We build humanoid robots and heavy robot arms, and need a large hollow-shaft joint actuator for hips, knees and shoulders.
It should arrive as one unit, with its gearing, position sensing and drive electronics inside.

1. Output: 145 N·m rated at 98 rpm, 450 N·m peak, turning endlessly both ways.
2. The output carries the link alone: 6 kN radially and 5.4 kN axially, either way.
3. Front mount on our frame: pilot 144 mm (0/-0.04), 13 mm long, and 12 M5 on a 154 mm circle. The output face stands 16 mm ahead of this mounting face.
4. Rear mount, 56 mm behind the front one: 12 M5 on a 157 mm circle.
5. Link mount: pilot 115 mm (0/-0.03), standing 3 mm proud of the fixed front; 16 M5 and two 5 mm dowels on a 100 mm circle.
6. Body at most 185 mm across. Behind the rear mounting face we have a space 140 mm across and 20 mm deep.
7. A 19 mm bundle of our cables passes through the centre.
8. Mass: 3.5 kg.
9. Backlash at the output: 15 arcmin at most.
10. The output angle is known at switch-on without a homing move, resolved to 0.005 degrees.
11. Supply: 72 V nominal, 20 to 80 V, 25 A at rated output. Each joint passes 15 A on to the next. Our harness has XT90 (2+2) plugs for power and CAN, and four-way 1 mm plugs for EtherCAT, in and out.
12. Use: indoors, dry, 0 to 40 °C.
13. The electronics and the motor can be taken out without disturbing the output bearing.
14. Volume: 400 a year. This is a premium product; performance comes before price.

The designer's answer:

**What the cable hole leaves for the gears**

I start at the centre, because the hole sizes everything around it. A 19 mm bundle wants a bore of 21.5. A tube with a 1.25 wall makes that 24, and a running gap of 0.35 a side puts the suns' bore at 24.7. With 32 teeth of module 1, a sun keeps 2.8 of wall under its roots.

The motor has to fit between two given mounting faces, so it needs help from the gears. One 4.5:1 stage would ask it for 450 / 4.5 = 100 N·m, about four times what I can get from a short stack. One planetary stage of 20:1 would need a sun of 112 / 19 = 6 teeth, which is smaller than the cable hole. A strain-wave or cycloidal gear could reach the ratio, but I prefer involute gears that a general gear shop can make at 400 sets a year. So I take two equal stages, 32, 40 and 112 teeth, in one common ring: (1 + 112/32)² = 20.25. The rotor then turns at 98 × 20.25 = 1,985 rpm.

The second stage sets the gears' strength. Its three planet pins stand 36 from the axis, so each bears 450 / (3 × 0.036) = 4.2 kN at peak, and each mesh half of that. A face of 14 gives 2,083 / 14 = 149 N per mm; with a form factor near 2.9 the planet's root sees about 430 MPa. That calls for case-hardened 16MnCr5. The first stage carries 463 N a mesh, and 5.5 of face is enough: 84 N per mm on the same teeth.

The suns have a profile shift of +0.4. Without it their roots would lie at 29.5, below the 30 mm journals, and the hob could not run out. The planets and the ring have -0.4.

Each gear's teeth are 0.035 thin, so a mesh has 0.07 of play. At the output that is 0.07 / 36 rad, or 6.7 arcmin, plus a 4.5th of it from the first stage: 8.2.

**Where 450 N·m and 6 kN go**

For the output I compare a pair of 110 mm bore ball bearings with one crossed roller bearing. The ball bearings are 140 outside, which leaves 2 mm under the 144 pilot, and two of them take 32 of length. The crossed roller is 110 × 126 × 8 and takes thrust both ways and tilt. Both its rings are slid on and clamped. An outward pull of 5.4 kN loads the eight M3 of the inner retainer with 675 N each and the twelve M4 of the front clamp with 450 N each. An inward push goes straight into shoulders.

The output carrier is C45, bought quenched and tempered. Three spokes end in bosses that reach into recesses in the planets, so the pins overhang by only 5.3 to the middle of their needle bearings. The bending stress there is 4,167 × 5.3 / 164.5 = 134 MPa in a 12 mm pin with a 5 mm bore.

The ring gear must pass 450 - 22 = 428 N·m to the housing. Twelve M4 screws of class 12.9 at 5.5 kN, with friction of 0.1 at a radius of 67, hold 442 N·m. That is no margin once oil and scatter count. I add three 5 mm dowels, at 428 / (3 × 0.067) = 2.1 kN each if they work alone. They are pressed into the housing and slide in the ring's lugs. The ring is 42CrMo4, bought tempered so that its teeth can be broached, with 3.6 of metal behind the roots of the second stage.

**A motor inside the rear bolt circle**

The M5 threads on 157 leave room for a bore of 150, whatever the body's outside. A stator 14 deep on the outside would put the air gap at about 122. An outer rotor puts it at 138, and since torque goes with the square of that diameter, the inner rotor would give 22% less. I choose the outer rotor: a bought stator of 138 × 110 × 16, 40 magnets and a mild-steel yoke of 148.5, which clears the housing by 0.75.

Peak torque needs 450 / 20.25 = 22.2 N·m, or about 24 with gear losses. I estimate that the winding gives this at 69 A when warm; a dynamometer must confirm it.

The rotor's aluminium hub runs in two 45 × 58 × 7 ball bearings in the rear plate. A brass spacer 0.08 thinner than the outer rings' abutment preloads them when the nut is tightened. Both widths are held to ±0.02.

**Output angle, boards and heat**

A sensor at the front would need a lead past the ring gear and the rotor. Instead the central tube, bolted to the output carrier, brings the angle to the rear, where a bought 17-bit absolute ring encoder reads it. A second sensor reads a magnet disc on the rotor for commutation. None of the joint's own wires crosses it, so only the twist of the cables in the bore can limit its turning.

The control board sits low in the rear plate, with the power board above it. Three stiff pins from the winding plug into spring sockets in the power board; the encoders and the thermistor have plugged leads. The six MOSFETs, about 3 W each, press on the ribbed cover through silicone pads. Rated input is 72 × 25 = 1,800 W and output 145 × 10.26 = 1,490 W, so about 310 W may have to leave as heat, mostly through the case. The housing's 13 grooves nearly double the area of its outer wall and take off some 67 g.

**Cut from solid**

At 400 a year I would not pay for casting dies. The case parts are turned and milled from 6061-T6, the cover from 6063-T6, all anodised. This asks for turned profiles, seats that share one chucking, and pockets with cutter-sized corners. Planets and suns are turned, hobbed and hardened, with their bearing seats or journals ground.

**Order of assembly and service**

The output goes together with its bearing, retainer and planets, enters the housing from the front and is clamped. The ring gear, the first stage and the gear cover follow from the rear. The motor is built on the rear plate and lowered in as a unit. Then come the tube from the front, the encoders, the boards and the cover. For service the boards unplug, the encoder hub unscrews from the tube, and the motor lifts out with its plate. The output bearing stays clamped.

**Check against the brief**

1. Peak torque: missed until the planets' needle bearings have the static rating asked for below; the motor's share of it is still to be tested on the dynamometer. Rated torque and speed: to be tested, above all the heat at 145 N·m. In still air some 0.1 m² of case, 60 K warmer and at 10 W/m²K, sheds only 60 of the 310 W, so the path into the buyer's frame must be worked out first. Endless turning: met by the joint itself; the cables in its bore must allow for the twist.
2. Link loads: the clamping screws hold the axial pull, 675 N on an M3 and 450 N on an M4 that bear about 3.6 and 3.1 kN; the roller bearing's margin, with the tilt that a radial load ahead of it adds, is to be worked out from its ratings and tested.
3. Front mount: met, with a 143.98 pilot 13 long, 12 M5 on 154 and the output face 16 ahead, if the clamp is centred with care. It can sit 0.02 off centre on the bearing, and a 144 bore leaves the pilot only 0.01 a side, so a 144 ring lies over clamp and housing while the screws are tightened.
4. Rear mount: met, 12 M5 on 157, 56 behind the front one. Its threads start 5 below the rear face, under clearance holes, so those screws must be 5 longer.
5. Link mount: met, with a 114.98 pilot 3 proud, and 16 M5 and two 5 mm dowel holes on 100.
6. Room: met by the joint without its brake, at 166 across, with 124 × 18 behind the rear face. The harness plugs leave sideways and need an opening in the side of that space. The brief offers none, so the plugs miss; can the buyer's frame have one?
7. Cables: met, 21.5 at the narrowest.
8. Mass: missed. I estimate 3.9 kg, and the brake and larger pins asked for below add to it. Would the buyer take a heavier joint, or less peak torque?
9. Backlash: 8.2 from the teeth, about 3.6 from the planets' bearings and 0.03 / 67 rad = 1.5 from the dowels make 13.3 arcmin at middling fits. The loosest needle fit, F8 on h5, adds 1.6 and leaves 0.1 for the teeth's own tolerances. So it isn't shown: these must be set, and the teeth thinned less if need be, before the test.
10. Output angle: met, 360 / 2¹⁷ = 0.0027 degrees.
11. Supply and sockets: connections met; 25 + 15 = 40 A is within the sockets' 45 A. Board heating and running from 20 to 80 V are to be tested.
12. Environment: dry rooms only, since the connector window is open and the case's joints have no seals. Temperature is to be tested.
13. Service: met, once any frame part on the rear mount is off, since it covers the rear plate's screws.
14. Price: not costed. The processes suit the volume.

Of the weak spots I accept only the gears' noise. The needle bearings have a static safety of only about 1.1 at peak by my estimate; a larger pin and cup would cost the planets their lightening holes. Drawn cups should have 3, and a broken one can drop the load, so pin and cup must grow until the static rating is 3 × 4.2 = 12.6 kN. The output carrier's bosses end 0.5 short of the bearing retainer, so they can't grow outward with the pin. How they can hold a larger one, and what rim the planets keep round a larger cup, is still to be worked out. If the screws' friction failed entirely, the dowels would press the edges of their aluminium holes at about 320 MPa, above yield. Three more dowels would halve that if all share the load; they or longer seats must be drawn, and reversing peak torque then needs an endurance test. Beside the rear M5 threads the grooves leave 0.5 of wall; its strength must be worked out, or the grooves there left out. The teeth of suns and planets are not ground after hardening, so distortion may add noise. There is no brake: a loaded joint drops when power goes. The rotor needs a spring-applied brake of at least 145 / 20.25 = 7.2 N·m, more if a heavier load can rest on the joint; its room and mass have to be worked out.

The model that follows has neither the brake nor the larger pins and cups yet; these, the dowels, the open sums and the buyer's answers on mass and plugs hold up its release.

design.py (build123d, millimetres) builds the pieces and their assembly, and ends with product, the parts list, where each made piece names the folder of its shop programs. Its other words: bodies: what moves as one, the first standing still; joins: how the copies of a body hold; joints: a tree, each at 0 in the pose drawn; couples: gears, screws, belts and cables; cables: drawn only; order: each copy with the way it comes from, and how far; show: about six seconds of the product at work; stands: false if it is held, hung or bolted down; mounted: what a wall, door or bench holds; planet: wheels on a carrier; part_of: the larger machine; yearly: how many are made in a year; spec: the ratings, loads, sizes and flows of such a product; drives: what moves each axis; tools: tool points with their payload; tolerances: datums, sizes and fits that matter, by piece. Part 1 of 2:

FILE: design.py
"""Hollow-shaft joint actuator, 450 N m peak: outer-rotor motor, two planetary stages, two encoders and servo drive."""

import math

from build123d import *


# Every _Z is a height above the output face; a piece's own origin is on its axis, in its lowest face.
# A profile is half a turned section: (diameter, height) or (diameter, height, chamfer) at each corner.

# ---- Fits, edges and threads
SLIP = 0.04  # a pilot's or a bonded seat's play
PRESS = 0.02
TIGHT = 0.01  # a bearing's seat in steel, N7
BOND = 0.02  # a bearing's seat in aluminium, H7 with retaining compound: the motor's heat would undo a press fit
NIP = 0.15  # gap under a bearing's clamp, so that its screws squeeze the ring
EDGE = 0.3
LEAD = 0.5  # lead-in of seats and spigots
PITCH = {2: 0.4, 2.5: 0.45, 3: 0.5, 4: 0.7, 5: 0.8}
CLEAR = {2: 2.2, 2.5: 2.7, 3: 3.4, 4: 4.5, 5: 5.3}
SUNK_HEAD = {2.5: 5, 3: 6, 4: 8}  # DIN 7991

# ---- Outside
BODY_D = 166
PILOT_D = 144 - 0.02  # host's pilot 144, 0/-0.04
OUTPUT_D = 115 - 0.02  # link's pilot 115, 0/-0.03
COVER_D = 124
THROUGH_D = 21.5
CLAMP_Z = 3
NOSE_Z = 7
SHOULDER_Z = CLAMP_Z + 13
REAR_Z = CLAMP_Z + 69
SEAM_Z = REAR_Z - 5
LIP_Z = REAR_Z + 3
TOP_Z = LIP_Z + 10
HOOD_Z = TOP_Z + 5
MOUNT_DEPTH = 9  # of all M5 threads


def around(diameter, angles):
    """Points on a circle about the axis."""
    return [(diameter / 2 * math.cos(math.radians(a)), diameter / 2 * math.sin(math.radians(a))) for a in angles]


def spaced(count, first=0):
    return [first + 360 / count * k for k in range(count)]


FRONT_MOUNTS = around(154, spaced(12))
REAR_MOUNTS = around(157, spaced(12))
PLATE_SCREWS, PLATE_SINK = around(157, spaced(6, -5)), 0.2  # heads below the mounting face
CLAMP_SCREWS = around(134, spaced(12))
LINK_PCD = 100
LINK_MOUNTS = around(LINK_PCD, spaced(16))
LINK_DOWELS = around(LINK_PCD, spaced(2, 33.5))
LINK_DOWEL_D, LINK_DOWEL_DEPTH = 5, 5
TUBE_SCREWS = around(28, spaced(4))
COVER_PCD, COVER_ANGLES = 114, (57, 123, 237, 303)
COVER_SCREWS = around(COVER_PCD, COVER_ANGLES)

ROLLER = (110, 126, 8)
ROTOR_BEARING = (45, 58, 7)
SUN_BEARING = (30, 42, 7)
THIN_BEARING = (30, 37, 4)
PLANET_BEARING = (15, 24, 5)
NEEDLE = (12, 16, 8)
ROLLER_Z = 6
ROLLER_TOP = ROLLER_Z + ROLLER[2]
ROLLER_ABUTMENT_D = 121  # touches the outer ring only

# ---- Gears: each stage gives 1 + 112 / 32 = 4.5
MODULE, PRESSURE_ANGLE = 1, 20
SUN_TEETH, PLANET_TEETH = 32, 40
RING_TEETH = SUN_TEETH + 2 * PLANET_TEETH
SHIFT = 0.4  # plus on the suns, so that their roots clear the journals; minus on planets and ring
BACKLASH = 0.035  # off each gear's teeth: 8 arcmin at the output, and 12 with the play of the planets' bearings
STAGE_RATIO = 1 + RING_TEETH / SUN_TEETH
PLANET_PCD = MODULE * (SUN_TEETH + PLANET_TEETH)
SUN_TIP_D = MODULE * (SUN_TEETH + 2 + 2 * SHIFT)
PLANET_TIP_D = MODULE * (PLANET_TEETH + 2 - 2 * SHIFT)
RING_FLANK_D, RING_ROOT_ROUND = PLANET_PCD + PLANET_TIP_D + SLIP, 0.28  # beyond the planets' reach each root is one full radius
RING_TIP_D = 109.6  # tips shortened to clear the planets' root fillets
SUN_BORE = 24.7
SECOND_ANGLES, FIRST_ANGLES = spaced(3), spaced(3, 60)
SECOND_Z, SECOND_FACE = 16.5, 14  # 2.1 kN a mesh at 450 N m: 430 MPa at a planet's root, 1210 on the sun's flank
SECOND_TOP = SECOND_Z + SECOND_FACE
CARRIER_Z, CARRIER_T = SECOND_TOP + 0.4, 3.5
CARRIER_TOP = CARRIER_Z + CARRIER_T
FIRST_Z, FIRST_FACE = CARRIER_TOP + 0.3, 5.5  # the suns' hardened ends stop the first carrier's float
RING_TOP = FIRST_Z + FIRST_FACE

# ---- Housing
GROOVES, GROOVE_PITCH, GROOVE_W = 13, 3.8, 2
GROOVE_ZS = [(SHOULDER_Z + SEAM_Z - GROOVE_W) / 2 + GROOVE_PITCH * (k - GROOVES // 2) for k in range(GROOVES)]
BORE_D = 150
FLOOR_Z, FLOOR_D = 20, 145
RELIEF_D, RELIEF_Z, RELIEF_TOP = 158, 30, 53
GROOVE_DS = [BODY_D - (3 if z + GROOVE_W > RELIEF_TOP else 4) for z in GROOVE_ZS]
SCALLOP_D, SCALLOP_W, SCALLOP_Z = RELIEF_D - 0.4, 12, FLOOR_Z + 0.5
SCALLOPS = ((7.5, 15), (37.5, 12))  # first angle and sweep, between the screw bosses, in each sixth
RING_PCD, RING_ANGLES = 134, spaced(12, 15)
RING_SCREWS = around(RING_PCD, RING_ANGLES)  # M4 at 5.5 kN each
RING_DOWEL_D, RING_DOWEL_L, RING_DOWEL_ANGLES = 5, 16, spaced(3, RING_ANGLES[0] + 7.5)  # ISO 2338 m6; they take the ring gear's torque
RING_DOWELS = around(RING_PCD, RING_DOWEL_ANGLES)  # pressed in flush with the nose, and shut in by bearing clamp and gear cover
DOWEL_RELIEF_D, DOWEL_RELIEF = 5.2, 6  # keeps their press fit off the roller bearing's seat
CLAMP_THREAD, PLATE_THREAD = 6, 6.5
RING_RELIEF_D, RING_RELIEF = 4.2, 4  # the ring gear's threads are cut from the front, through this relief
HOUSING = [
    (ROLLER[1], NOSE_Z, EDGE), (PILOT_D, NOSE_Z, EDGE), (PILOT_D, SHOULDER_Z), (BODY_D, SHOULDER_Z, EDGE),
    (BODY_D, SEAM_Z, EDGE), (BORE_D, SEAM_Z, EDGE), (BORE_D, RELIEF_TOP), (RELIEF_D, RELIEF_TOP), (RELIEF_D, RELIEF_Z),
    (FLOOR_D, RELIEF_Z), (FLOOR_D, FLOOR_Z), (ROLLER_ABUTMENT_D, FLOOR_Z, LEAD), (ROLLER_ABUTMENT_D, ROLLER_TOP, EDGE),
    (ROLLER[1], ROLLER_TOP)]

# ---- Bearing clamp: centred on the roller bearing, whose outer ring it presses
CLAMP_BORE, CLAMP_TOP = 116, NOSE_Z - NIP
CLAMP_SINK = 0.5  # screw heads below the face
CLAMP = [
    (CLAMP_BORE, CLAMP_Z, EDGE), (PILOT_D, CLAMP_Z, LEAD), (PILOT_D, CLAMP_TOP, EDGE), (ROLLER[1] + SLIP, CLAMP_TOP, 0.1),
    (ROLLER[1] + SLIP, ROLLER_Z), (ROLLER_ABUTMENT_D, ROLLER_Z), (ROLLER_ABUTMENT_D, ROLLER_Z - 0.5), (CLAMP_BORE, ROLLER_Z - 0.5)]

# ---- Output carrier, retainer, face ring and pins
RECESS_D, RECESS_Z = 87, 5.5
WEB_TOP = RECESS_Z + 2
RIM_TOP, RIM_WALL_D = 12, 106
RIM_WALL_TOP = ROLLER_TOP - 2 * NIP  # ends below the inner ring, so that the retainer bears on that ring alone
ROLLER_SEAT_D = ROLLER[0] - 0.02  # g5: a thin crossed roller bearing is clamped, not pressed
SPOKE_W, SPOKE_FILLET, SPOKE_HUB_D, POCKET_D = 19, 10, 47, 92
SPOKE_TOP = SECOND_Z - 0.5
PLANET_RECESS_D, PLANET_RECESS = 31, (SECOND_FACE - NEEDLE[2]) / 2
WASHER = (12, 18, 1.2)  # DIN 988
END_PLAY = 0.1
PIN_BOSS_TOP = SECOND_Z + PLANET_RECESS - END_PLAY - WASHER[2]  # the bosses reach into the planets' recesses
SUN_BEARING_Z = 9
TUBE_D = 24
RETAINER_SCREWS, RETAINER_THREAD = around(LINK_PCD, spaced(8, 11.25)), 6
OUTPUT_CARRIER = [
    (RECESS_D, 0, LEAD), (OUTPUT_D, 0, LEAD), (OUTPUT_D, ROLLER_Z, EDGE), (ROLLER_SEAT_D, ROLLER_Z), (ROLLER_SEAT_D, RIM_WALL_TOP, LEAD),
    (POCKET_D, RIM_WALL_TOP), (POCKET_D, PIN_BOSS_TOP), (PLANET_PCD - SPOKE_W - 1, PIN_BOSS_TOP), (PLANET_PCD - SPOKE_W - 1, SPOKE_TOP),
    (SUN_BEARING[1] - TIGHT, SPOKE_TOP, LEAD), (SUN_BEARING[1] - TIGHT, SUN_BEARING_Z), (39, SUN_BEARING_Z), (39, SUN_BEARING_Z - 0.5),
    (TUBE_D + SLIP, SUN_BEARING_Z - 0.5), (TUBE_D + SLIP, RECESS_Z, EDGE), (RECESS_D, RECESS_Z)]
RETAINER_Z, RETAINER_TOP = RIM_TOP + NIP, ROLLER_TOP + 2
RETAINER = [
    (POCKET_D, RETAINER_Z, EDGE), (RIM_WALL_D - 0.1, RETAINER_Z, EDGE), (RIM_WALL_D - 0.1, ROLLER_TOP), (115, ROLLER_TOP),
    (115, RETAINER_TOP, EDGE), (POCKET_D, RETAINER_TOP, EDGE)]
FACE_RING_Z, FACE_RING_BORE = RECESS_Z - 2, 62
FACE_RING = [
    (FACE_RING_BORE, FACE_RING_Z, EDGE), (RECESS_D - SLIP, FACE_RING_Z, EDGE), (RECESS_D - SLIP, RECESS_Z, LEAD), (FACE_RING_BORE, RECESS_Z)]
PIN_D = NEEDLE[0] - 0.004  # h5, from end to end; each pin bears 4.2 kN at 450 N m
NEEDLE_BORE = NEEDLE[0] + 0.03  # F8, once the cup is pressed in
PIN_SEAT_D, KNOCK_OUT_D = NEEDLE[0] - 0.03, 8  # the seat is bored S7
PIN_Z, PIN_BORE = RECESS_Z + 1.5, 5  # pressed to its seat's floor, which sets the planet's end play
PIN_HEAD_Z = SECOND_TOP - PLANET_RECESS + END_PLAY
PIN_TOP = PIN_HEAD_Z + 1.5
UNDERCUT_W, UNDERCUT_D = 1.2, NEEDLE[0] - 0.5  # under the head, for the grinding wheel
PIN = [(PIN_BORE, PIN_Z), (PIN_D, PIN_Z, LEAD), (PIN_D, PIN_HEAD_Z), (WASHER[1], PIN_HEAD_Z), (WASHER[1], PIN_TOP, EDGE), (PIN_BORE, PIN_TOP)]

# ---- Planets, suns, first carrier, ring gear and gear cover
PLANET_HOLES, PLANET_HOLE_D = around(25.5, spaced(8)), 4
NEEDLE_SEAT_D, PLANET_SEAT_D = NEEDLE[1] - PRESS, PLANET_BEARING[1] - TIGHT
SECOND_PLANET = [
    (PLANET_RECESS_D, 0), (PLANET_TIP_D, 0, EDGE), (PLANET_TIP_D, SECOND_FACE, EDGE), (PLANET_RECESS_D, SECOND_FACE),
    (PLANET_RECESS_D, SECOND_FACE - PLANET_RECESS, LEAD), (NEEDLE_SEAT_D, SECOND_FACE - PLANET_RECESS, EDGE),
    (NEEDLE_SEAT_D, PLANET_RECESS, EDGE), (PLANET_RECESS_D, PLANET_RECESS, LEAD)]
PLANET_LIP, PLANET_LIP_D = FIRST_FACE - PLANET_BEARING[2], 22
FIRST_PLANET = [
    (PLANET_LIP_D, 0), (PLANET_TIP_D, 0, EDGE), (PLANET_TIP_D, FIRST_FACE, EDGE), (PLANET_SEAT_D, FIRST_FACE, EDGE),
    (PLANET_SEAT_D, PLANET_LIP), (PLANET_LIP_D, PLANET_LIP)]
SPLINE_TIP_D, SPLINE_BORE = 33.4, 31  # the second sun's teeth, turned down, are the first carrier's spline
SECOND_TEETH_Z = SUN_BEARING_Z + SUN_BEARING[2]
SUN_JOURNAL_D = SUN_BEARING[0] - 0.03  # slides in by hand, and lets the sun settle between its planets
SECOND_SUN = [
    (SUN_BORE, SUN_BEARING_Z, EDGE), (SUN_JOURNAL_D, SUN_BEARING_Z, LEAD), (SUN_JOURNAL_D, SECOND_TEETH_Z),
    (SUN_TIP_D, SECOND_TEETH_Z, LEAD), (SUN_TIP_D, CARRIER_Z), (SPLINE_TIP_D, CARRIER_Z), (SPLINE_TIP_D, CARRIER_TOP, EDGE),
    (SUN_BORE, CARRIER_TOP, EDGE)]
FIRST_TEETH_TOP, FIRST_SUN_TOP = RING_TOP + 1, 56.5
SUN_SHANK_D = 30 - SLIP  # keyed and bonded, so that it doesn't swell the hub's journal
FIRST_SUN = [
    (SUN_BORE, FIRST_Z, EDGE), (SUN_TIP_D, FIRST_Z, LEAD), (SUN_TIP_D, FIRST_TEETH_TOP, LEAD), (SUN_SHANK_D, FIRST_TEETH_TOP),
    (SUN_SHANK_D, FIRST_SUN_TOP, LEAD), (SUN_BORE, FIRST_SUN_TOP, EDGE)]
KEY_W, KEY_L, KEY_Z, KEY_SEAT_R = 3, 12, 49, 13.5  # DIN 6885 A 3 x 3 x 12
KEYWAY_R = KEY_SEAT_R + KEY_W + 0.15
ARM_W, ARM_HUB_D, ARM_FILLET = 20, 44, 8
STUD_D, STUD_SHOULDER_D, STUD_BORE = PLANET_BEARING[0] - 0.02, 17.5, 12  # the bearing slides on
STUD_Z = FIRST_Z + PLANET_LIP
STUD_HEAD_D, STUD_HEAD_T = 16.4, 0.4  # each stud's end is staked over its bearing's inner ring
STUD_BLANK_TOP = RING_TOP + STUD_HEAD_T * (STUD_HEAD_D ** 2 - STUD_BORE ** 2) / (STUD_D ** 2 - STUD_BORE ** 2)
RING_D = ROLLER_ABUTMENT_D - SLIP  # centres the ring in the housing, and backs the second stage's teeth by 3.5 modules
RING_FIRST_D, RING_COLLAR_D = 118, 124
LUG_W, LUG_TOP, LUG_FILLET = 9, FLOOR_Z + 3.2, 3.2
RING_FLANGE_D = RING_PCD + LUG_W
DOWEL_LUG_SPANS = list(zip(RING_ANGLES[::4], RING_DOWEL_ANGLES))  # three lugs are wide, for a screw and a dowel
LUG_DOWEL_D = RING_DOWEL_D + 0.03  # reamed; slides over its dowel
RING_GEAR = [
    (RING_TIP_D, SECOND_Z, LEAD), (RING_D, SECOND_Z, LEAD), (RING_D, FLOOR_Z), (RING_FLANGE_D + 1, FLOOR_Z), (RING_FLANGE_D + 1, LUG_TOP),
    (RING_D, LUG_TOP), (RING_D, CARRIER_Z + 1, 1), (RING_FIRST_D, CARRIER_Z + 1), (RING_FIRST_D, RING_TOP, EDGE), (RING_TIP_D, RING_TOP, LEAD)]
LID_Z, LID_T, LID_FLANGE_TOP = FIRST_TEETH_TOP, 1, LUG_TOP + 1.5
HUB_NOSE_D = 40
LID_BORE, LID_HOLE_D = RING_D + 0.2, HUB_NOSE_D + 0.8  # the narrow gap round the rotor hub's nose keeps the grease in
GEAR_COVER = [
    (LID_BORE, LUG_TOP, LEAD), (RING_FLANGE_D, LUG_TOP), (RING_FLANGE_D, LID_FLANGE_TOP, EDGE), (LID_BORE + 2 * LID_T, LID_FLANGE_TOP),
    (LID_BORE + 2 * LID_T, LID_Z + LID_T, EDGE), (LID_HOLE_D, LID_Z + LID_T), (LID_HOLE_D, LID_Z), (LID_BORE, LID_Z)]

# ---- Motor: 36 slots, 40 poles, 7 turns a tooth
SLOTS, POLES = 36, 40
STATOR_BORE, STATOR_D, STATOR_Z, STACK = 110, 138, 49, 16  # 24 N m at 69 A when warm: 450 after the gears' losses
SLOT_FLOOR_D, TOOTH_W, SHOE_T, SLOT_MOUTH = 115, 4.8, 1.2, 2.5
STATOR_KEY_ANGLE, STATOR_KEY_D, STATOR_KEY_H = 270, 6, 0.8  # a round nose in the bore turns the phase pins to their sockets
STATOR_KEY_R = (STATOR_BORE + STATOR_KEY_D) / 2 - STATOR_KEY_H
COIL_SIDE, COIL_END, STAR_RING_T = 2.5, 2.7, 1.5
WINDING_TOP = STATOR_Z + STACK + COIL_END + STAR_RING_T - 0.5
AIR_GAP, MAGNET_T, MAGNET_ARC, MAGNET_L = 0.5, 2.5, 7.6, STACK + 1
MAGNET_Z = STATOR_Z - 0.5  # on a ledge; a comb jig spaces the magnets while their bond cures
YOKE_BORE = STATOR_D + 2 * (AIR_GAP + MAGNET_T)
YOKE_D, YOKE_SKIRT_D, YOKE_Z, YOKE_SEAT_Z, YOKE_TOP = 148.5, 147, 37, 39, STATOR_Z + STACK - 0.3
DOG_ANGLES, DOG_W, DOG_NOTCH_TOP, HUB_RIM_D = spaced(6), 8, YOKE_SEAT_Z + 0.5, 140
WEB_Z = LID_Z + LID_T + 0.5
HUB_Z = WEB_Z + 2.5
YOKE = [
    (YOKE_BORE, YOKE_Z), (YOKE_SKIRT_D, YOKE_Z), (YOKE_SKIRT_D, MAGNET_Z), (YOKE_D, MAGNET_Z, EDGE), (YOKE_D, YOKE_TOP, EDGE),
    (YOKE_BORE, YOKE_TOP, EDGE), (YOKE_BORE, MAGNET_Z), (YOKE_BORE - 1, MAGNET_Z), (YOKE_BORE - 1, MAGNET_Z - 2), (YOKE_BORE, MAGNET_Z - 2)]
ROTOR_BEARING_Z, ABUTMENT_T = 47, 2
ABUTMENT_Z = ROTOR_BEARING_Z + ROTOR_BEARING[2]
ABUTMENT_TOP = ABUTMENT_Z + ABUTMENT_T
BOSS_TOP = ABUTMENT_TOP + ROTOR_BEARING[2]
PRELOAD = 0.04  # the nut draws each inner ring so far toward the other: the spacer is thinner than the outer rings' abutment
PRELOAD_TOLERANCE = 0.02  # plus or minus, on the spacer's and the abutment's width
JOURNAL_D, JOURNAL_Z = ROTOR_BEARING[0] - 0.03, ROTOR_BEARING_Z + PRELOAD  # room for the aluminium's growth in 60 K
SPACER_Z, SPACER_T, NUT_Z = ABUTMENT_Z + PRELOAD, ABUTMENT_T - 2 * PRELOAD, BOSS_TOP - PRELOAD
INNER_ABUTMENT_D, OUTER_ABUTMENT_D = 48.5, 55
NUT_THREAD, NUT_PITCH, NUT_TOP = 44, 0.75, BOSS_TOP + 3
THREAD_RELIEF_D, THREAD_RELIEF_Z, THREAD_RELIEF_W = 42.8, BOSS_TOP - 1.3, 1.5
HUB_TOP = NUT_TOP - 0.2
TUBE_BEARING_Z, TUBE_SEAT_D = HUB_TOP - 2 * THIN_BEARING[2], THIN_BEARING[1] + BOND  # two side by side
WINDOWS, WINDOW_DS, WINDOW_SPOKE, WINDOW_FILLET = 6, (62, 132), 10, 6
YOKE_SEAT_D = YOKE_BORE - SLIP  # bonded over 6 mm
HUB_BORE = SUN_SHANK_D + SLIP
ROTOR_HUB = [
    (HUB_RIM_D, YOKE_Z, EDGE), (YOKE_SKIRT_D, YOKE_Z, EDGE), (YOKE_SKIRT_D, YOKE_SEAT_Z), (YOKE_SEAT_D, YOKE_SEAT_Z), (YOKE_SEAT_D, HUB_Z, LEAD),
    (INNER_ABUTMENT_D, HUB_Z), (INNER_ABUTMENT_D, JOURNAL_Z), (JOURNAL_D, JOURNAL_Z), (JOURNAL_D, THREAD_RELIEF_Z, 0.2),
    (THREAD_RELIEF_D, THREAD_RELIEF_Z), (THREAD_RELIEF_D, THREAD_RELIEF_Z + THREAD_RELIEF_W), (NUT_THREAD, THREAD_RELIEF_Z + THREAD_RELIEF_W),
    (NUT_THREAD, HUB_TOP, LEAD), (TUBE_SEAT_D, HUB_TOP, EDGE), (TUBE_SEAT_D, TUBE_BEARING_Z), (35.4, TUBE_BEARING_Z),
    (35.4, FIRST_SUN_TOP), (HUB_BORE, FIRST_SUN_TOP), (HUB_BORE, FIRST_TEETH_TOP, EDGE), (HUB_NOSE_D, FIRST_TEETH_TOP), (HUB_NOSE_D, WEB_Z),
    (HUB_RIM_D, WEB_Z)]
SPACER = [(ROTOR_BEARING[0] + 0.1, 0, EDGE), (INNER_ABUTMENT_D, 0), (INNER_ABUTMENT_D, SPACER_T), (ROTOR_BEARING[0] + 0.1, SPACER_T, EDGE)]

# ---- Encoders and central tube
CODE_DISC = (41, 56, 1)
NUT_D = 58
SPANNER_ANGLES, SPANNER_W, SPANNER_R, SPANNER_Z = spaced(4), 4, 30.2, NUT_TOP - 0.8  # notches for a peg socket, outside the code disc
ROTOR_NUT = [
    (NUT_THREAD, NUT_Z), (INNER_ABUTMENT_D, NUT_Z), (INNER_ABUTMENT_D, NUT_Z + 0.5), (NUT_D, NUT_Z + 0.5, EDGE), (NUT_D, NUT_TOP + 0.7),
    (CODE_DISC[1] + SLIP, NUT_TOP + 0.7, EDGE), (CODE_DISC[1] + SLIP, NUT_TOP), (NUT_THREAD, NUT_TOP)]
ENCODER_BORE, ENCODER_D, ENCODER_T, ENCODER_GAP = 33, 60, 1.6, 0.5
ENCODER_DISC_D, ENCODER_DISC_T = 52, 1
ENCODER_DISC_Z = REAR_Z - ENCODER_GAP - ENCODER_DISC_T
INNER_PCD, INNER_POST_D = 68, 5.5
ENCODER_ANGLES, ENCODER_LEAD_ANGLE = (0, 90, 180), 28
ENCODER_SCREWS = around(INNER_PCD, ENCODER_ANGLES)
TUBE_Z, TUBE_FLANGE_D, TUBE_TOP = RECESS_Z - 2.5, 35, REAR_Z - 1
TUBE_PITCH, TUBE_THREAD_Z = 0.5, TUBE_TOP - 5  # the encoder hub screws down to the tube's end; with it off, motor and tube come out
TUBE_RELIEF_D, NECK_RELIEF_D, TUBE_RELIEF_W = TUBE_D - 0.7, TUBE_D + 0.4, 1.5
TUBE = [
    (THROUGH_D, TUBE_Z, EDGE), (TUBE_FLANGE_D, TUBE_Z, EDGE), (TUBE_FLANGE_D, RECESS_Z), (TUBE_D, RECESS_Z), (TUBE_D, TUBE_THREAD_Z - TUBE_RELIEF_W),
    (TUBE_RELIEF_D, TUBE_THREAD_Z - TUBE_RELIEF_W), (TUBE_RELIEF_D, TUBE_THREAD_Z), (TUBE_D, TUBE_THREAD_Z), (TUBE_D, TUBE_TOP, EDGE),
    (THROUGH_D, TUBE_TOP, 0.2)]
FLOATING_D, FLOATING_TOP = THIN_BEARING[0] - PRESS, HUB_TOP + 0.5  # slides in its bearings, so that the roller bearing takes all thrust
NECK_D, NECK_THREAD_Z, NECK_THREAD_TOP, ENCODER_HUB_TOP = 32.2, TUBE_THREAD_Z + 0.5, TUBE_TOP - TUBE_RELIEF_W, TUBE_TOP + 1.5
PEG_HOLES, PEG_D, PEG_DEPTH = around(28.6, spaced(2, 90)), 2, 2.5  # for a face spanner
ENCODER_HUB = [
    (TUBE_D + SLIP, TUBE_BEARING_Z, EDGE), (FLOATING_D, TUBE_BEARING_Z, LEAD), (FLOATING_D, FLOATING_TOP), (NECK_D, FLOATING_TOP),
    (NECK_D, ENCODER_DISC_Z - 1), (38, ENCODER_DISC_Z - 1), (38, ENCODER_DISC_Z), (ENCODER_BORE - SLIP, ENCODER_DISC_Z),
    (ENCODER_BORE - SLIP, ENCODER_HUB_TOP, EDGE), (THROUGH_D, ENCODER_HUB_TOP, EDGE), (THROUGH_D, TUBE_TOP), (NECK_RELIEF_D, TUBE_TOP),
    (NECK_RELIEF_D, NECK_THREAD_TOP), (TUBE_D, NECK_THREAD_TOP), (TUBE_D, NECK_THREAD_Z), (TUBE_D + SLIP, NECK_THREAD_Z)]

# ---- Boards and sockets
BOARD_T, SENSOR_BOARD_T = 1.6, 1
POWER_Z, LOWER_BOARDS_Z = 76.8, 68.4  # the rotor's sensor hangs 0.4 over its disc
POWER_TOP, CONTROL_TOP, SENSOR_TOP = POWER_Z + BOARD_T, LOWER_BOARDS_Z + BOARD_T, LOWER_BOARDS_Z + SENSOR_BOARD_T
POWER_D, POWER_BORE, POWER_NOTCH_W = 119, 28, 8.4
POWER_PCD, POWER_ANGLES = 112, (0, 45, 107, 135, 180, 225, 315)  # on both sides of each bridge, against its pad, and beside the sockets
POWER_BOW_Y, POWER_BOW_SPAN = -61.3, (251, 289)  # the edge bows out across the window, and carries the data sockets
POWER_SCREWS = around(POWER_PCD, POWER_ANGLES)
CONTROL_DS, CONTROL_SPAN = (61, 104.6), (187, 353)
CONTROL_PCD, CONTROL_ANGLES, CONTROL_INNER_ANGLE = 96, (195, 345), 270
CONTROL_SCREWS = around(CONTROL_PCD, CONTROL_ANGLES) + around(INNER_PCD, [CONTROL_INNER_ANGLE])
SENSOR_DS, SENSOR_SPAN, SENSOR_TAB_D, SENSOR_TAB_FROM = (40, 76), (102, 172), 100, 146
SENSOR_ANGLES = (110, 158)
SENSOR_SCREWS = around(INNER_PCD, SENSOR_ANGLES)
BOARD_CORNER = 1
BRIDGE_ANGLES = (20, 90, 160)  # one half bridge and one of the stator's pins at each
FET, FET_R, FET_PITCH = (11.7, 9.9, 2.3), 43, 12
PHASE_R, PHASE_PIN_D, PHASE_HOLE, PHASE_SOCKET_L = 56.4, 2.4, 4, 5.8  # the power board plugs on to the motor
THERMISTOR_ANGLE, THERMISTOR_SOCKET_ANGLE, THERMISTOR_SOCKET_R = 215, 207, 45
PAD = (13, 23, 1.5)  # squeezed to 1
XT = (21.2, 22, 10.4)  # XT90 (2+2): width, length, height
XT_X, XT_Y, XT_MOUTH, XT_WALL = 11, -57.5, 12, 0.8
XT_PITCH, XT_PIN_D, XT_LEG_D, XT_LEG_Y, XT_LEG_HOLE = 10.9, 4.5, 3.4, 24.5, 3.8
CAN_PINS, CAN_PIN_D, CAN_HOLE = ((23.2, 3.3), (26, 7.4)), 0.8, 1  # leg's distance from the mouth, pin's height
SH_DEPTH, SH_HEIGHT, SH_MOUTH, SH_GRIP = 4.25, 2.9, 3, 1.8  # JST SH
DATA_X, DATA_Y = 3.7, -60.1
SERVICE_ANGLE, SERVICE_R, SERVICE_W, SERVICE_TOP = -33, 58.7, 8, 77.5
STACK_Y, STACK_L = -46.8, 21
LOWER_SOCKET_R, SENSOR_SOCKET_R = 40.5, 43.5
LOWER_SOCKET_ANGLES, SENSOR_SOCKET_ANGLE = (191, 349), 162

# ---- Rear plate
DISC_Z, SPIGOT_Z, SPIGOT_BORE = REAR_Z - 2.5, SEAM_Z - 1.5, 146.5
STATOR_SHOULDER_D = 113
WELL_D, WELL_Z, BOSS_D = 106, ROTOR_BEARING_Z + 1.8, 63
LIP_BORE, COVER_PILOT_D, LIP_FILLET = 119, 120.2, 0.4
COVER_POST_W, POWER_POST_W = 7, 5.5
WELL_FILLET, POST_FILLET = 4.2, 2.1
COVER_THREAD, POWER_THREAD, BOARD_THREAD = 4.6, 4.6, 5.5
DATA_NOTCH_W, DATA_NOTCH_Z = 14.4, 73.5
OPENING_W, OPENING_RS, OPENING_Z = 5, (52, 57), STATOR_Z + STACK - 0.5
ROTOR_SEAT_D = ROTOR_BEARING[1] + BOND
REAR_PLATE = [
    (ROTOR_SEAT_D, ROTOR_BEARING_Z, LEAD), (STATOR_BORE - SLIP, ROTOR_BEARING_Z, LEAD), (STATOR_BORE - SLIP, STATOR_Z + STACK),
    (STATOR_SHOULDER_D, STATOR_Z + STACK), (STATOR_SHOULDER_D, SPIGOT_Z), (BORE_D - SLIP, SPIGOT_Z, LEAD), (BORE_D - SLIP, SEAM_Z),
    (BODY_D, SEAM_Z, EDGE), (BODY_D, REAR_Z, LEAD), (COVER_D, REAR_Z, LIP_FILLET), (COVER_D, LIP_Z), (COVER_PILOT_D, LIP_Z),
    (COVER_PILOT_D, POWER_Z, EDGE), (WELL_D - 2, POWER_Z), (WELL_D - 2, REAR_Z), (BOSS_D - 1, REAR_Z), (BOSS_D - 1, BOSS_TOP),
    (ROTOR_SEAT_D, BOSS_TOP, EDGE), (ROTOR_SEAT_D, ABUTMENT_TOP), (OUTER_ABUTMENT_D, ABUTMENT_TOP), (OUTER_ABUTMENT_D, ABUTMENT_Z),
    (ROTOR_SEAT_D, ABUTMENT_Z)]

# ---- Drive cover
COVER_BORE, COVER_BOSS_D = 22.5, 30.5
RIB_W, RIB_PITCH, RIB_H, RIB_ROWS, STUD_COLUMNS = 3, 6, 2, 10, 8
HOOD_W, HOOD_Y, HOOD_R = 45.6, -19.5, 8
RIB_YS = [HOOD_Y + 1.5 * RIB_W + RIB_PITCH * k for k in range(RIB_ROWS)]
STUD_XS = [RIB_PITCH * (k - (STUD_COLUMNS - 1) / 2) for k in range(STUD_COLUMNS)]
CLEARING = -HOOD_Y  # half the side of the square without studs round the bore
WINDOW_W, WINDOW_TOP, WINDOW_Y = 43.8, HOOD_Z - 1, HOOD_Y - 1.5
CEILING_Z = POWER_TOP + FET[2] + 1
COVER_INSIDE_D, SKIRT_D, SKIRT_Z = COVER_PILOT_D + 0.1, 25.5, ENCODER_HUB_TOP + 0.5
COVER = [
    (COVER_BORE, SKIRT_Z), (SKIRT_D, SKIRT_Z, EDGE), (SKIRT_D, LIP_Z), (COVER_D, LIP_Z), (COVER_D, HOOD_Z, EDGE), (COVER_BORE, HOOD_Z)]

UP = (Align.CENTER, Align.CENTER, Align.MIN)
DOWN = (Align.CENTER, Align.CENTER, Align.MAX)
OUT = (Align.MIN, Align.CENTER)


# ---- Sketches and features that several pieces share
def corners(profile):
    """A profile's corners as (radius, height), with its chamfers cut."""
    points, out = [Vector(p[0] / 2, p[1]) for p in profile], []
    for k, corner in enumerate(profile):
        here, beside = points[k], (points[k - 1], points[(k + 1) % len(points)])
        out += [here + (p - here).normalized() * corner[2] for p in beside] if len(corner) > 2 else [here]
    return [(p.X, p.Y) for p in out]


def foot(profile):
    return min(p[1] for p in profile)


def half_section(profile):
    with BuildSketch(Plane.XZ) as section:
        Polygon(*[(r, z - foot(profile)) for r, z in corners(profile)], align=None)
    return section.sketch


def level(z, profile):
    """The plane at height z in the piece that has this profile."""
    return Plane.XY.offset(z - foot(profile))


def on_face(points, z, profile, front=False):
    """Places for holes that enter at height z from the rear, or from the front."""
    return Locations(*[Location((x, y, z - foot(profile)), (180 * front, 0, 0)) for x, y in points])


def drilled_depth(size, depth):
    return depth + 1.6 * PITCH[size]


def plain_hole(diameter, depth):
    Cylinder(diameter / 2, depth, align=DOWN, mode=Mode.SUBTRACT)


def tapped_hole(size, depth):
    plain_hole(size, depth)
    plain_hole(size - PITCH[size], drilled_depth(size, depth))


def sunk_hole(size, depth, sink=0):
    CounterSinkHole(CLEAR[size] / 2, SUNK_HEAD[size] / 2 + sink, depth, counter_sink_angle=90)


def radial_slots(inner, outer, width, angles):
    """Round-ended bars between two radii."""
    with BuildSketch() as bars:
        for angle in angles:
            with Locations(Rot(0, 0, angle) * Pos((inner + outer) / 2, 0)):
                SlotCenterToCenter(outer - inner, width)
    return bars.sketch


def sector(diameters, span):
    with BuildSketch() as shape:
        with BuildLine():
            arcs = [CenterArc((0, 0), d / 2, span[0], span[1] - span[0]) for d in diameters]
            Line(arcs[0] @ 0, arcs[1] @ 0)
            Line(arcs[0] @ 1, arcs[1] @ 1)
        make_face()
    return shape.sketch


def on_circle(sketch, *diameters):
    """A sketch's corners that lie on these circles."""
    found = [v for v in sketch.vertices() if any(abs(2 * math.hypot(v.X, v.Y) - d) < 1e-3 for d in diameters)]
    return [v for v in found if abs(v.Y) > 1e-6 or v.X < 0]


def flank(teeth, shift, thinning, root_d, tip_d):
    """An involute flank from root to tip, as (radius, degrees from the tooth's middle)."""
    pressure = math.radians(PRESSURE_ANGLE)
    base = MODULE * teeth / 2 * math.cos(pressure)
    half = (math.pi / 2 + 2 * shift * math.tan(pressure) - thinning / MODULE) / teeth + math.tan(pressure) - pressure
    first, last = (math.sqrt(max((d / 2 / base) ** 2 - 1, 0)) for d in (root_d, tip_d))
    rolls = [first + (last - first) * k / 4 for k in range(5)]
    return [(base * math.hypot(1, t), math.degrees(half - t + math.atan(t))) for t in rolls]


def gear_outline(teeth, shift, thinning, root_d, tip_d, first=0, rounding=0):
    """External teeth, or the spaces of internal ones; each tip bulges by the rounding."""
    side = flank(teeth, shift, thinning, root_d, tip_d)
    at, edges = lambda r, a: around(2 * r, [a])[0], []
    curve = Edge.make_spline if teeth < RING_TEETH else lambda points: Edge.make_three_point_arc(*points[::2])
    for middle in spaced(teeth, first):
        rising, falling = ([at(r, middle + way * a) for r, a in side] for way in (-1, 1))
        roots = [at(root_d / 2, middle + a) for a in (-side[0][1], side[0][1], 180 / teeth, 360 / teeth - side[0][1])]
        edges += [curve(rising), Edge.make_three_point_arc(rising[-1], at(tip_d / 2 + rounding, middle), falling[-1]),
                  curve(falling), Edge.make_three_point_arc(*roots[1:])]
        if side[0][0] > root_d / 2 + 1e-6:
            edges += [Edge.make_line(roots[0], rising[0]), Edge.make_line(falling[0], roots[1])]
    return Face(Wire(edges))


def hob_teeth(teeth, shift, plane, length):
    """Cuts the tooth gaps into a turned blank."""
    with BuildSketch(plane) as gaps:
        Circle(MODULE * (teeth / 2 + 3))
        add(gear_outline(teeth, shift, BACKLASH, MODULE * (teeth - 2.5 + 2 * shift), MODULE * (teeth + 2.2 + 2 * shift)), mode=Mode.SUBTRACT)
    extrude(gaps.sketch, amount=length, mode=Mode.SUBTRACT)


RING_SPACES = (RING_TEETH, -SHIFT, -BACKLASH, RING_TIP_D - 0.2, RING_FLANK_D, 180 / RING_TEETH, RING_ROOT_ROUND)
SPLINE_SPACES = (SUN_TEETH, SHIFT, BACKLASH + PRESS, SPLINE_BORE - 0.2, SPLINE_TIP_D - 0.03, 0, 0)  # tight on flanks and tips


def turned(profile):
    with BuildPart() as piece:
        revolve(half_section(profile), Axis.Z)
    return piece.part


# ---- Case
def scallops():
    with BuildSketch() as pockets:
        for sixth in spaced(6):
            for first, sweep in SCALLOPS:
                SlotArc(Edge.make_circle((SCALLOP_D - SCALLOP_W) / 2, Plane.XY, sixth + first, sixth + first + sweep), SCALLOP_W)
    return pockets.sketch


def make_housing():
    with BuildPart() as housing:
        revolve(half_section(HOUSING), Axis.Z)
        with BuildSketch(Plane.XZ):
            with Locations(*[(d / 2, z - NOSE_Z) for d, z in zip(GROOVE_DS, GROOVE_ZS)]):
                Rectangle(5, GROOVE_W, align=Align.MIN)
        revolve(axis=Axis.Z, mode=Mode.SUBTRACT)
        with BuildSketch(level(SCALLOP_Z, HOUSING)):
            add(scallops())
        extrude(amount=SEAM_Z, mode=Mode.SUBTRACT)
        with on_face(FRONT_MOUNTS, SHOULDER_Z, HOUSING, front=True):
            tapped_hole(5, MOUNT_DEPTH)
        with on_face(CLAMP_SCREWS, NOSE_Z, HOUSING, front=True):
            tapped_hole(4, CLAMP_THREAD)
        with on_face(REAR_MOUNTS, SEAM_Z, HOUSING):
            tapped_hole(5, MOUNT_DEPTH)
        with on_face(PLATE_SCREWS, SEAM_Z, HOUSING):
            tapped_hole(3, PLATE_THREAD)
        with on_face(RING_SCREWS, NOSE_Z, HOUSING, front=True):
            plain_hole(4, FLOOR_Z - NOSE_Z)
            plain_hole(RING_RELIEF_D, RING_RELIEF)
        with on_face(RING_DOWELS, NOSE_Z, HOUSING, front=True):
            plain_hole(RING_DOWEL_D, FLOOR_Z - NOSE_Z)
            plain_hole(DOWEL_RELIEF_D, DOWEL_RELIEF)
    return housing.part


def make_bearing_clamp():
    with BuildPart() as clamp:
        revolve(half_section(CLAMP), Axis.Z)
        with on_face(CLAMP_SCREWS, CLAMP_Z, CLAMP, front=True):
            sunk_hole(4, NOSE_Z, CLAMP_SINK)
    return clamp.part


def plate_pockets():
    """The rear plate's pockets from the rear, as (floor, outline); what they leave are the lip, the posts and the bearing boss."""
    with BuildSketch() as rim_posts:
        add(radial_slots(COVER_PCD / 2, BODY_D / 2, COVER_POST_W, COVER_ANGLES))
        add(radial_slots(POWER_PCD / 2, BODY_D / 2, POWER_POST_W, POWER_ANGLES))
    with BuildSketch() as above_lip:
        Circle(COVER_D / 2 + 1)
        add(rim_posts.sketch, mode=Mode.SUBTRACT)
        fillet(on_circle(above_lip, COVER_D + 2), POST_FILLET)
    with BuildSketch() as inside_lip:
        Circle(LIP_BORE / 2)
        add(rim_posts.sketch, mode=Mode.SUBTRACT)
        fillet(on_circle(inside_lip, LIP_BORE), POST_FILLET)
    with BuildSketch() as above_boards:
        Circle(WELL_D / 2)
        with Locations(*ENCODER_SCREWS):
            Circle(INNER_POST_D / 2, mode=Mode.SUBTRACT)
    with BuildSketch() as above_boss:
        Circle(WELL_D / 2)
        add(radial_slots(CONTROL_PCD / 2, WELL_D / 2 + 2, INNER_POST_D, CONTROL_ANGLES), mode=Mode.SUBTRACT)
        fillet(on_circle(above_boss, WELL_D), WELL_FILLET)
        with Locations(*ENCODER_SCREWS, *SENSOR_SCREWS, CONTROL_SCREWS[-1]):
            Circle(INNER_POST_D / 2, mode=Mode.SUBTRACT)
    with BuildSketch() as boss:
        Circle(BOSS_D / 2)
        add(radial_slots(BOSS_D / 2 - 3, INNER_PCD / 2, INNER_POST_D + 0.4, (*ENCODER_ANGLES, *SENSOR_ANGLES, CONTROL_INNER_ANGLE)))
    with BuildSketch() as well:
        add(Face(above_boss.face().outer_wire()))
        add(offset(offset(boss.sketch, WELL_FILLET, mode=Mode.PRIVATE), -WELL_FILLET, mode=Mode.PRIVATE), mode=Mode.SUBTRACT)
    return [(LIP_Z, above_lip.sketch), (REAR_Z, inside_lip.sketch), (LOWER_BOARDS_Z, above_boards.sketch), (BOSS_TOP, above_boss.sketch), (WELL_Z, well.sketch)]


def plate_notches():
    """Ways through the lip for the data and service sockets, and through the disc for the motor's pins and thermistor, as (floor, outline)."""
    return [(DATA_NOTCH_Z, radial_slots(LIP_BORE / 2 - 3, COVER_D / 2 + 2, DATA_NOTCH_W, [270])),
            (REAR_Z + 0.5, radial_slots(LIP_BORE / 2 - 3, COVER_D / 2 + 2, SERVICE_W, [SERVICE_ANGLE])),
            (OPENING_Z, radial_slots(*OPENING_RS, OPENING_W, (*BRIDGE_ANGLES, THERMISTOR_ANGLE)))]


def make_rear_plate():
    with BuildPart() as plate:
        revolve(half_section(REAR_PLATE), Axis.Z)
        with BuildSketch(level(SPIGOT_Z, REAR_PLATE)):  # room for the coil ends
            Circle(SPIGOT_BORE / 2)
            Circle(STATOR_SHOULDER_D / 2, mode=Mode.SUBTRACT)
        extrude(amount=DISC_Z - SPIGOT_Z, mode=Mode.SUBTRACT)
        with on_face(around(2 * STATOR_KEY_R, [STATOR_KEY_ANGLE]), ROTOR_BEARING_Z, REAR_PLATE, front=True):
            plain_hole(STATOR_KEY_D, STATOR_Z + STACK - ROTOR_BEARING_Z)
        for floor, outline in plate_pockets() + plate_notches():
            extrude(level(floor, REAR_PLATE) * outline, amount=POWER_Z - floor, dir=(0, 0, 1), mode=Mode.SUBTRACT)
        with on_face(REAR_MOUNTS, REAR_Z, REAR_PLATE):
            plain_hole(CLEAR[5], REAR_Z - SEAM_Z)
        with on_face(PLATE_SCREWS, REAR_Z, REAR_PLATE):
            sunk_hole(3, REAR_Z - SEAM_Z, PLATE_SINK)
        with on_face(COVER_SCREWS, POWER_Z, REAR_PLATE):
            tapped_hole(3, COVER_THREAD)
        with on_face(POWER_SCREWS, POWER_Z, REAR_PLATE):
            tapped_hole(2.5, POWER_THREAD)
        with on_face(ENCODER_SCREWS, REAR_Z, REAR_PLATE):
            tapped_hole(2, BOARD_THREAD)
        with on_face(CONTROL_SCREWS + SENSOR_SCREWS, LOWER_BOARDS_Z, REAR_PLATE):
            tapped_hole(2, BOARD_THREAD)
    return plate.part


def hood(width, rear, radius):
    with BuildSketch() as outline:
        with Locations((0, rear)):
            RectangleRounded(width, COVER_D / 2, radius, align=(Align.CENTER, Align.MAX))
    return outline.sketch


def cover_pockets():
    """The cover's pockets from inside, as (ceiling, outline)."""
    with BuildSketch() as mouth:
        Circle(COVER_INSIDE_D / 2)
        Circle(SKIRT_D / 2, mode=Mode.SUBTRACT)
    with BuildSketch() as room:
        Circle(COVER_INSIDE_D / 2)
        add(radial_slots(COVER_PCD / 2, COVER_D / 2, COVER_POST_W, COVER_ANGLES), mode=Mode.SUBTRACT)
        fillet(on_circle(room, COVER_INSIDE_D), POST_FILLET)
        Circle(SKIRT_D / 2, mode=Mode.SUBTRACT)
    return [(POWER_Z, mouth.sketch), (CEILING_Z, room.sketch), (WINDOW_TOP, hood(WINDOW_W, WINDOW_Y, HOOD_R - 1)),
            (SERVICE_TOP, radial_slots(LIP_BORE / 2 - 3, COVER_D / 2 + 2, SERVICE_W, [SERVICE_ANGLE]))]


def rib_field():
    """The floor between the ribs, the studs and the boss."""
    with BuildSketch() as field:
        with Locations((0, HOOD_Y)):
            Rectangle(COVER_D + 10, RIB_PITCH * RIB_ROWS + RIB_W, align=(Align.CENTER, Align.MIN))
        with Locations(*[(side * (STUD_XS[-1] + 1.5 * RIB_W + COVER_D / 4), y) for side in (-1, 1) for y in RIB_YS]):
            Rectangle(COVER_D / 2, RIB_W, mode=Mode.SUBTRACT)
        with Locations(*[(x, y) for x in STUD_XS for y in RIB_YS if max(abs(x), y) > CLEARING]):
            Rectangle(RIB_W, RIB_W, mode=Mode.SUBTRACT)
        Circle(COVER_BOSS_D / 2, mode=Mode.SUBTRACT)
    return field.sketch


def make_drive_cover():
    with BuildPart() as cover:
        revolve(half_section(COVER), Axis.Z)
        with BuildSketch(level(TOP_Z, COVER)):
            Circle(COVER_D)
            add(hood(HOOD_W, HOOD_Y, HOOD_R), mode=Mode.SUBTRACT)
        extrude(amount=HOOD_Z - TOP_Z, mode=Mode.SUBTRACT)
        with on_face([(0, 0)], TOP_Z, COVER):
            Cone(COVER_BORE / 2, COVER_BORE / 2 + LEAD, LEAD, align=DOWN, mode=Mode.SUBTRACT)
        extrude(level(TOP_Z - RIB_H, COVER) * rib_field(), amount=RIB_H, dir=(0, 0, 1), mode=Mode.SUBTRACT)
        for ceiling, outline in cover_pockets():
            extrude(level(LIP_Z, COVER) * outline, amount=ceiling - LIP_Z, dir=(0, 0, 1), mode=Mode.SUBTRACT)
        with on_face(COVER_SCREWS, TOP_Z, COVER):
            sunk_hole(3, TOP_Z - POWER_Z)
    return cover.part


# ---- Output
def carrier_pockets():
    """The output carrier's pockets from the rear, as (floor, outline); they leave three spokes with bosses for the pins."""
    with BuildSketch() as above_spokes:
        Circle(RIM_WALL_D / 2)
        with Locations(*around(PLANET_PCD, SECOND_ANGLES)):
            Circle(SPOKE_W / 2, mode=Mode.SUBTRACT)
    with BuildSketch() as above_rim:
        Circle(RIM_WALL_D / 2)
        Circle(SPOKE_HUB_D / 2, mode=Mode.SUBTRACT)
        add(radial_slots(0, PLANET_PCD / 2, SPOKE_W, SECOND_ANGLES), mode=Mode.SUBTRACT)
        fillet(on_circle(above_rim, SPOKE_HUB_D), SPOKE_FILLET)
    with BuildSketch() as between:
        Circle(POCKET_D / 2)
        Circle(SPOKE_HUB_D / 2, mode=Mode.SUBTRACT)
        add(radial_slots(0, POCKET_D / 2, SPOKE_W, SECOND_ANGLES), mode=Mode.SUBTRACT)
        fillet(on_circle(between, SPOKE_HUB_D, POCKET_D), SPOKE_FILLET)
    return [(SPOKE_TOP, above_spokes.sketch), (RIM_TOP, above_rim.sketch), (WEB_TOP, between.sketch)]


def make_output_carrier():
    with BuildPart() as carrier:
        revolve(half_section(OUTPUT_CARRIER), Axis.Z)
        for floor, outline in carrier_pockets():
            extrude(level(floor, OUTPUT_CARRIER) * outline, amount=PIN_BOSS_TOP, dir=(0, 0, 1), mode=Mode.SUBTRACT)
        with on_face(around(PLANET_PCD, SECOND_ANGLES), PIN_BOSS_TOP, OUTPUT_CARRIER):
            CounterBoreHole(KNOCK_OUT_D / 2, PIN_SEAT_D / 2, PIN_BOSS_TOP - PIN_Z, PIN_BOSS_TOP)
            Cone(PIN_SEAT_D / 2, PIN_SEAT_D / 2 + EDGE, EDGE, align=DOWN, mode=Mode.SUBTRACT)
        with on_face(RETAINER_SCREWS, RIM_TOP, OUTPUT_CARRIER):
            tapped_hole(3, RETAINER_THREAD)
        with on_face(LINK_MOUNTS, 0, OUTPUT_CARRIER, front=True):
            tapped_hole(5, MOUNT_DEPTH)
        with on_face(LINK_DOWELS, 0, OUTPUT_CARRIER, front=True):
            plain_hole(LINK_DOWEL_D, LINK_DOWEL_DEPTH + 0.5)
        with on_face(TUBE_SCREWS, RECESS_Z, OUTPUT_CARRIER, front=True):
            plain_hole(2.5, SUN_BEARING_Z - RECESS_Z)
    return carrier.part


def make_bearing_retainer():
    with BuildPart() as retainer:
        revolve(half_section(RETAINER), Axis.Z)
        with on_face(RETAINER_SCREWS, RETAINER_TOP, RETAINER):
            sunk_hole(3, RETAINER_TOP - RETAINER_Z)
    return retainer.part


def make_face_ring():
    return turned(FACE_RING)

def make_planet_pin():
    with BuildPart() as pin:
        revolve(half_section(PIN), Axis.Z)
        with BuildSketch(Plane.XZ):
            with Locations((UNDERCUT_D / 2, PIN_HEAD_Z - PIN_Z)):
                Circle(UNDERCUT_W / 2, align=(Align.MIN, Align.MAX))
        revolve(axis=Axis.Z, mode=Mode.SUBTRACT)
    return pin.part


def make_central_tube():
    with BuildPart() as tube:
        revolve(half_section(TUBE), Axis.Z)
        with on_face(TUBE_SCREWS, TUBE_Z, TUBE, front=True):
            sunk_hole(2.5, RECESS_Z - TUBE_Z)
    return tube.part


def make_encoder_hub():
    with BuildPart() as hub:
        revolve(half_section(ENCODER_HUB), Axis.Z)
        with on_face(PEG_HOLES, ENCODER_HUB_TOP, ENCODER_HUB):
            plain_hole(PEG_D, PEG_DEPTH)
    return hub.part


# ---- Gearing
def make_second_planet():
    with BuildPart() as planet:
        revolve(half_section(SECOND_PLANET), Axis.Z)
        with Locations(*PLANET_HOLES):
            Hole(PLANET_HOLE_D / 2)
        hob_teeth(PLANET_TEETH, -SHIFT, Plane.XY, SECOND_FACE)
    return planet.part


def make_first_planet():
    with BuildPart() as planet:
        revolve(half_section(FIRST_PLANET), Axis.Z)
        hob_teeth(PLANET_TEETH, -SHIFT, Plane.XY, FIRST_FACE)
    return planet.part


def make_second_sun():
    with BuildPart() as sun:
        revolve(half_section(SECOND_SUN), Axis.Z)
        hob_teeth(SUN_TEETH, SHIFT, level(SECOND_TEETH_Z, SECOND_SUN), CARRIER_TOP - SECOND_TEETH_Z)
    return sun.part


def make_first_sun():
    with BuildPart() as sun:
        revolve(half_section(FIRST_SUN), Axis.Z)
        with BuildSketch(Plane.YZ.offset(KEY_SEAT_R)):
            with Locations((0, KEY_Z - FIRST_Z)):
                SlotOverall(KEY_L, KEY_W, rotation=90)
        extrude(amount=KEY_W, mode=Mode.SUBTRACT)
        hob_teeth(SUN_TEETH, SHIFT, Plane.XY, FIRST_TEETH_TOP - FIRST_Z)
    return sun.part


def carrier_arms():
    with BuildSketch() as arms:
        Circle(ARM_HUB_D / 2)
        add(radial_slots(0, PLANET_PCD / 2, ARM_W, FIRST_ANGLES))
        fillet(on_circle(arms, ARM_HUB_D), ARM_FILLET)
    return arms.sketch


def make_first_carrier(staked=True):
    with BuildPart() as carrier:
        extrude(carrier_arms(), amount=CARRIER_T, dir=(0, 0, 1))
        with Locations(*around(PLANET_PCD, FIRST_ANGLES)):
            Cylinder(STUD_SHOULDER_D / 2, STUD_Z - CARRIER_Z, align=UP)
            Cylinder(STUD_D / 2, (RING_TOP if staked else STUD_BLANK_TOP) - CARRIER_Z, align=UP)
            if staked:
                with Locations((0, 0, RING_TOP - CARRIER_Z)):
                    Cylinder(STUD_HEAD_D / 2, STUD_HEAD_T, align=UP)
        with Locations(*around(PLANET_PCD, FIRST_ANGLES)):
            Hole(STUD_BORE / 2)
        Hole(SPLINE_BORE / 2)
        extrude(gear_outline(*SPLINE_SPACES), amount=CARRIER_T, dir=(0, 0, 1), mode=Mode.SUBTRACT)
    return carrier.part


def ring_lugs():
    with BuildSketch() as lugs:
        Circle(RING_COLLAR_D / 2)
        add(radial_slots(RING_FIRST_D / 2 - LUG_W, RING_PCD / 2, LUG_W, RING_ANGLES + RING_DOWEL_ANGLES))
        for span in DOWEL_LUG_SPANS:
            add(sector((RING_FIRST_D, RING_FLANGE_D), span))
        fillet(on_circle(lugs, RING_COLLAR_D), LUG_FILLET)
    return lugs.sketch


def make_ring_gear():
    with BuildPart() as ring:
        revolve(half_section(RING_GEAR), Axis.Z)
        extrude(ring_lugs(), amount=RING_TOP - SECOND_Z, dir=(0, 0, 1), mode=Mode.INTERSECT)
        with Locations(*RING_SCREWS):
            Hole(CLEAR[4] / 2)
        with on_face(RING_DOWELS, FLOOR_Z, RING_GEAR, front=True):
            CounterSinkHole(LUG_DOWEL_D / 2, LUG_DOWEL_D / 2 + EDGE, LUG_TOP - FLOOR_Z, counter_sink_angle=90)
        extrude(gear_outline(*RING_SPACES), amount=RING_TOP - SECOND_Z, dir=(0, 0, 1), mode=Mode.SUBTRACT)
    return ring.part


def make_gear_cover():
    with BuildPart() as cover:
        revolve(half_section(GEAR_COVER), Axis.Z)
        with Locations(*RING_SCREWS):
            Hole(CLEAR[4] / 2)
    return cover.part


# ---- Rotor
def hub_windows():
    with BuildSketch() as windows:
        Circle(WINDOW_DS[1] / 2)
        Circle(WINDOW_DS[0] / 2, mode=Mode.SUBTRACT)
        with PolarLocations(0, WINDOWS):
            Rectangle(YOKE_D / 2, WINDOW_SPOKE, align=OUT, mode=Mode.SUBTRACT)
        fillet(windows.vertices(), WINDOW_FILLET)
    return windows.sketch


def dog_notches(angles):
    return radial_slots(HUB_RIM_D / 2 - 1, YOKE_D / 2 + 1, DOG_W, angles)


def make_rotor_hub():
    with BuildPart() as hub:
        revolve(half_section(ROTOR_HUB), Axis.Z)
        extrude(hub_windows(), amount=HUB_Z - YOKE_Z, dir=(0, 0, 1), mode=Mode.SUBTRACT)
        extrude(dog_notches(DOG_ANGLES), amount=DOG_NOTCH_TOP - YOKE_Z, dir=(0, 0, 1), mode=Mode.SUBTRACT)
        with on_face([(0, 0)], FIRST_SUN_TOP, ROTOR_HUB):
            Box(KEYWAY_R, KEY_W, FIRST_SUN_TOP - FIRST_TEETH_TOP, align=(*OUT, Align.MAX), mode=Mode.SUBTRACT)
    return hub.part


def dog_gaps():
    """What is cut from the yoke's end to leave the dogs that drive the hub."""
    with BuildSketch() as gaps:
        Circle(YOKE_D / 2 + 4)
        Circle(YOKE_BORE / 2 - 4, mode=Mode.SUBTRACT)
        add(radial_slots(0, YOKE_D, DOG_W - 0.1, DOG_ANGLES), mode=Mode.SUBTRACT)
        fillet(gaps.vertices(), 3.5)
    return gaps.sketch


def make_rotor_yoke():
    with BuildPart() as yoke:
        revolve(half_section(YOKE), Axis.Z)
        extrude(dog_gaps(), amount=YOKE_SEAT_Z - YOKE_Z, dir=(0, 0, 1), mode=Mode.SUBTRACT)
    return yoke.part


def make_bearing_spacer():
    return turned(SPACER)


def make_rotor_nut():
    with BuildPart() as nut:
        revolve(half_section(ROTOR_NUT), Axis.Z)
        notches = radial_slots(SPANNER_R, NUT_D, SPANNER_W, SPANNER_ANGLES)
        extrude(level(SPANNER_Z, ROTOR_NUT) * notches, amount=NUT_TOP - NUT_Z, dir=(0, 0, 1), mode=Mode.SUBTRACT)
    return nut.part


# ---- Boards
def bridge_place(angle, radius, across=0):
    """A place in a half bridge's own frame, whose x points away from the axis."""
    return Rot(0, 0, angle) * Pos(radius, across)


def flat(place):
    return place.position.X, place.position.Y


XT_PLACES = [Pos(side * XT_X, XT_Y, POWER_TOP) for side in (-1, 1)]
XT_LEGS = [[flat(p * Pos(side * XT_PITCH / 2, XT_LEG_Y)) for side in (-1, 1)] for p in XT_PLACES]
CAN_LEGS = [[flat(p * Pos(0, y)) for y, _ in CAN_PINS] for p in XT_PLACES]
PHASE_PLACES = around(2 * PHASE_R, BRIDGE_ANGLES)


def power_outline():
    left, right = around(POWER_D, POWER_BOW_SPAN)
    with BuildSketch() as board:
        with BuildLine():
            ThreePointArc(left, (0, POWER_BOW_Y), right)
            ThreePointArc(right, (0, POWER_D / 2), left)
        make_face()
        add(radial_slots(COVER_PCD / 2, COVER_D / 2, POWER_NOTCH_W, COVER_ANGLES), mode=Mode.SUBTRACT)
        fillet(on_circle(board, POWER_D), BOARD_CORNER - 0.2)
        Circle(POWER_BORE / 2, mode=Mode.SUBTRACT)
    return board.sketch


def control_outline():
    with BuildSketch() as board:
        add(sector(CONTROL_DS, CONTROL_SPAN))
        fillet(board.vertices(), BOARD_CORNER)
    return board.sketch
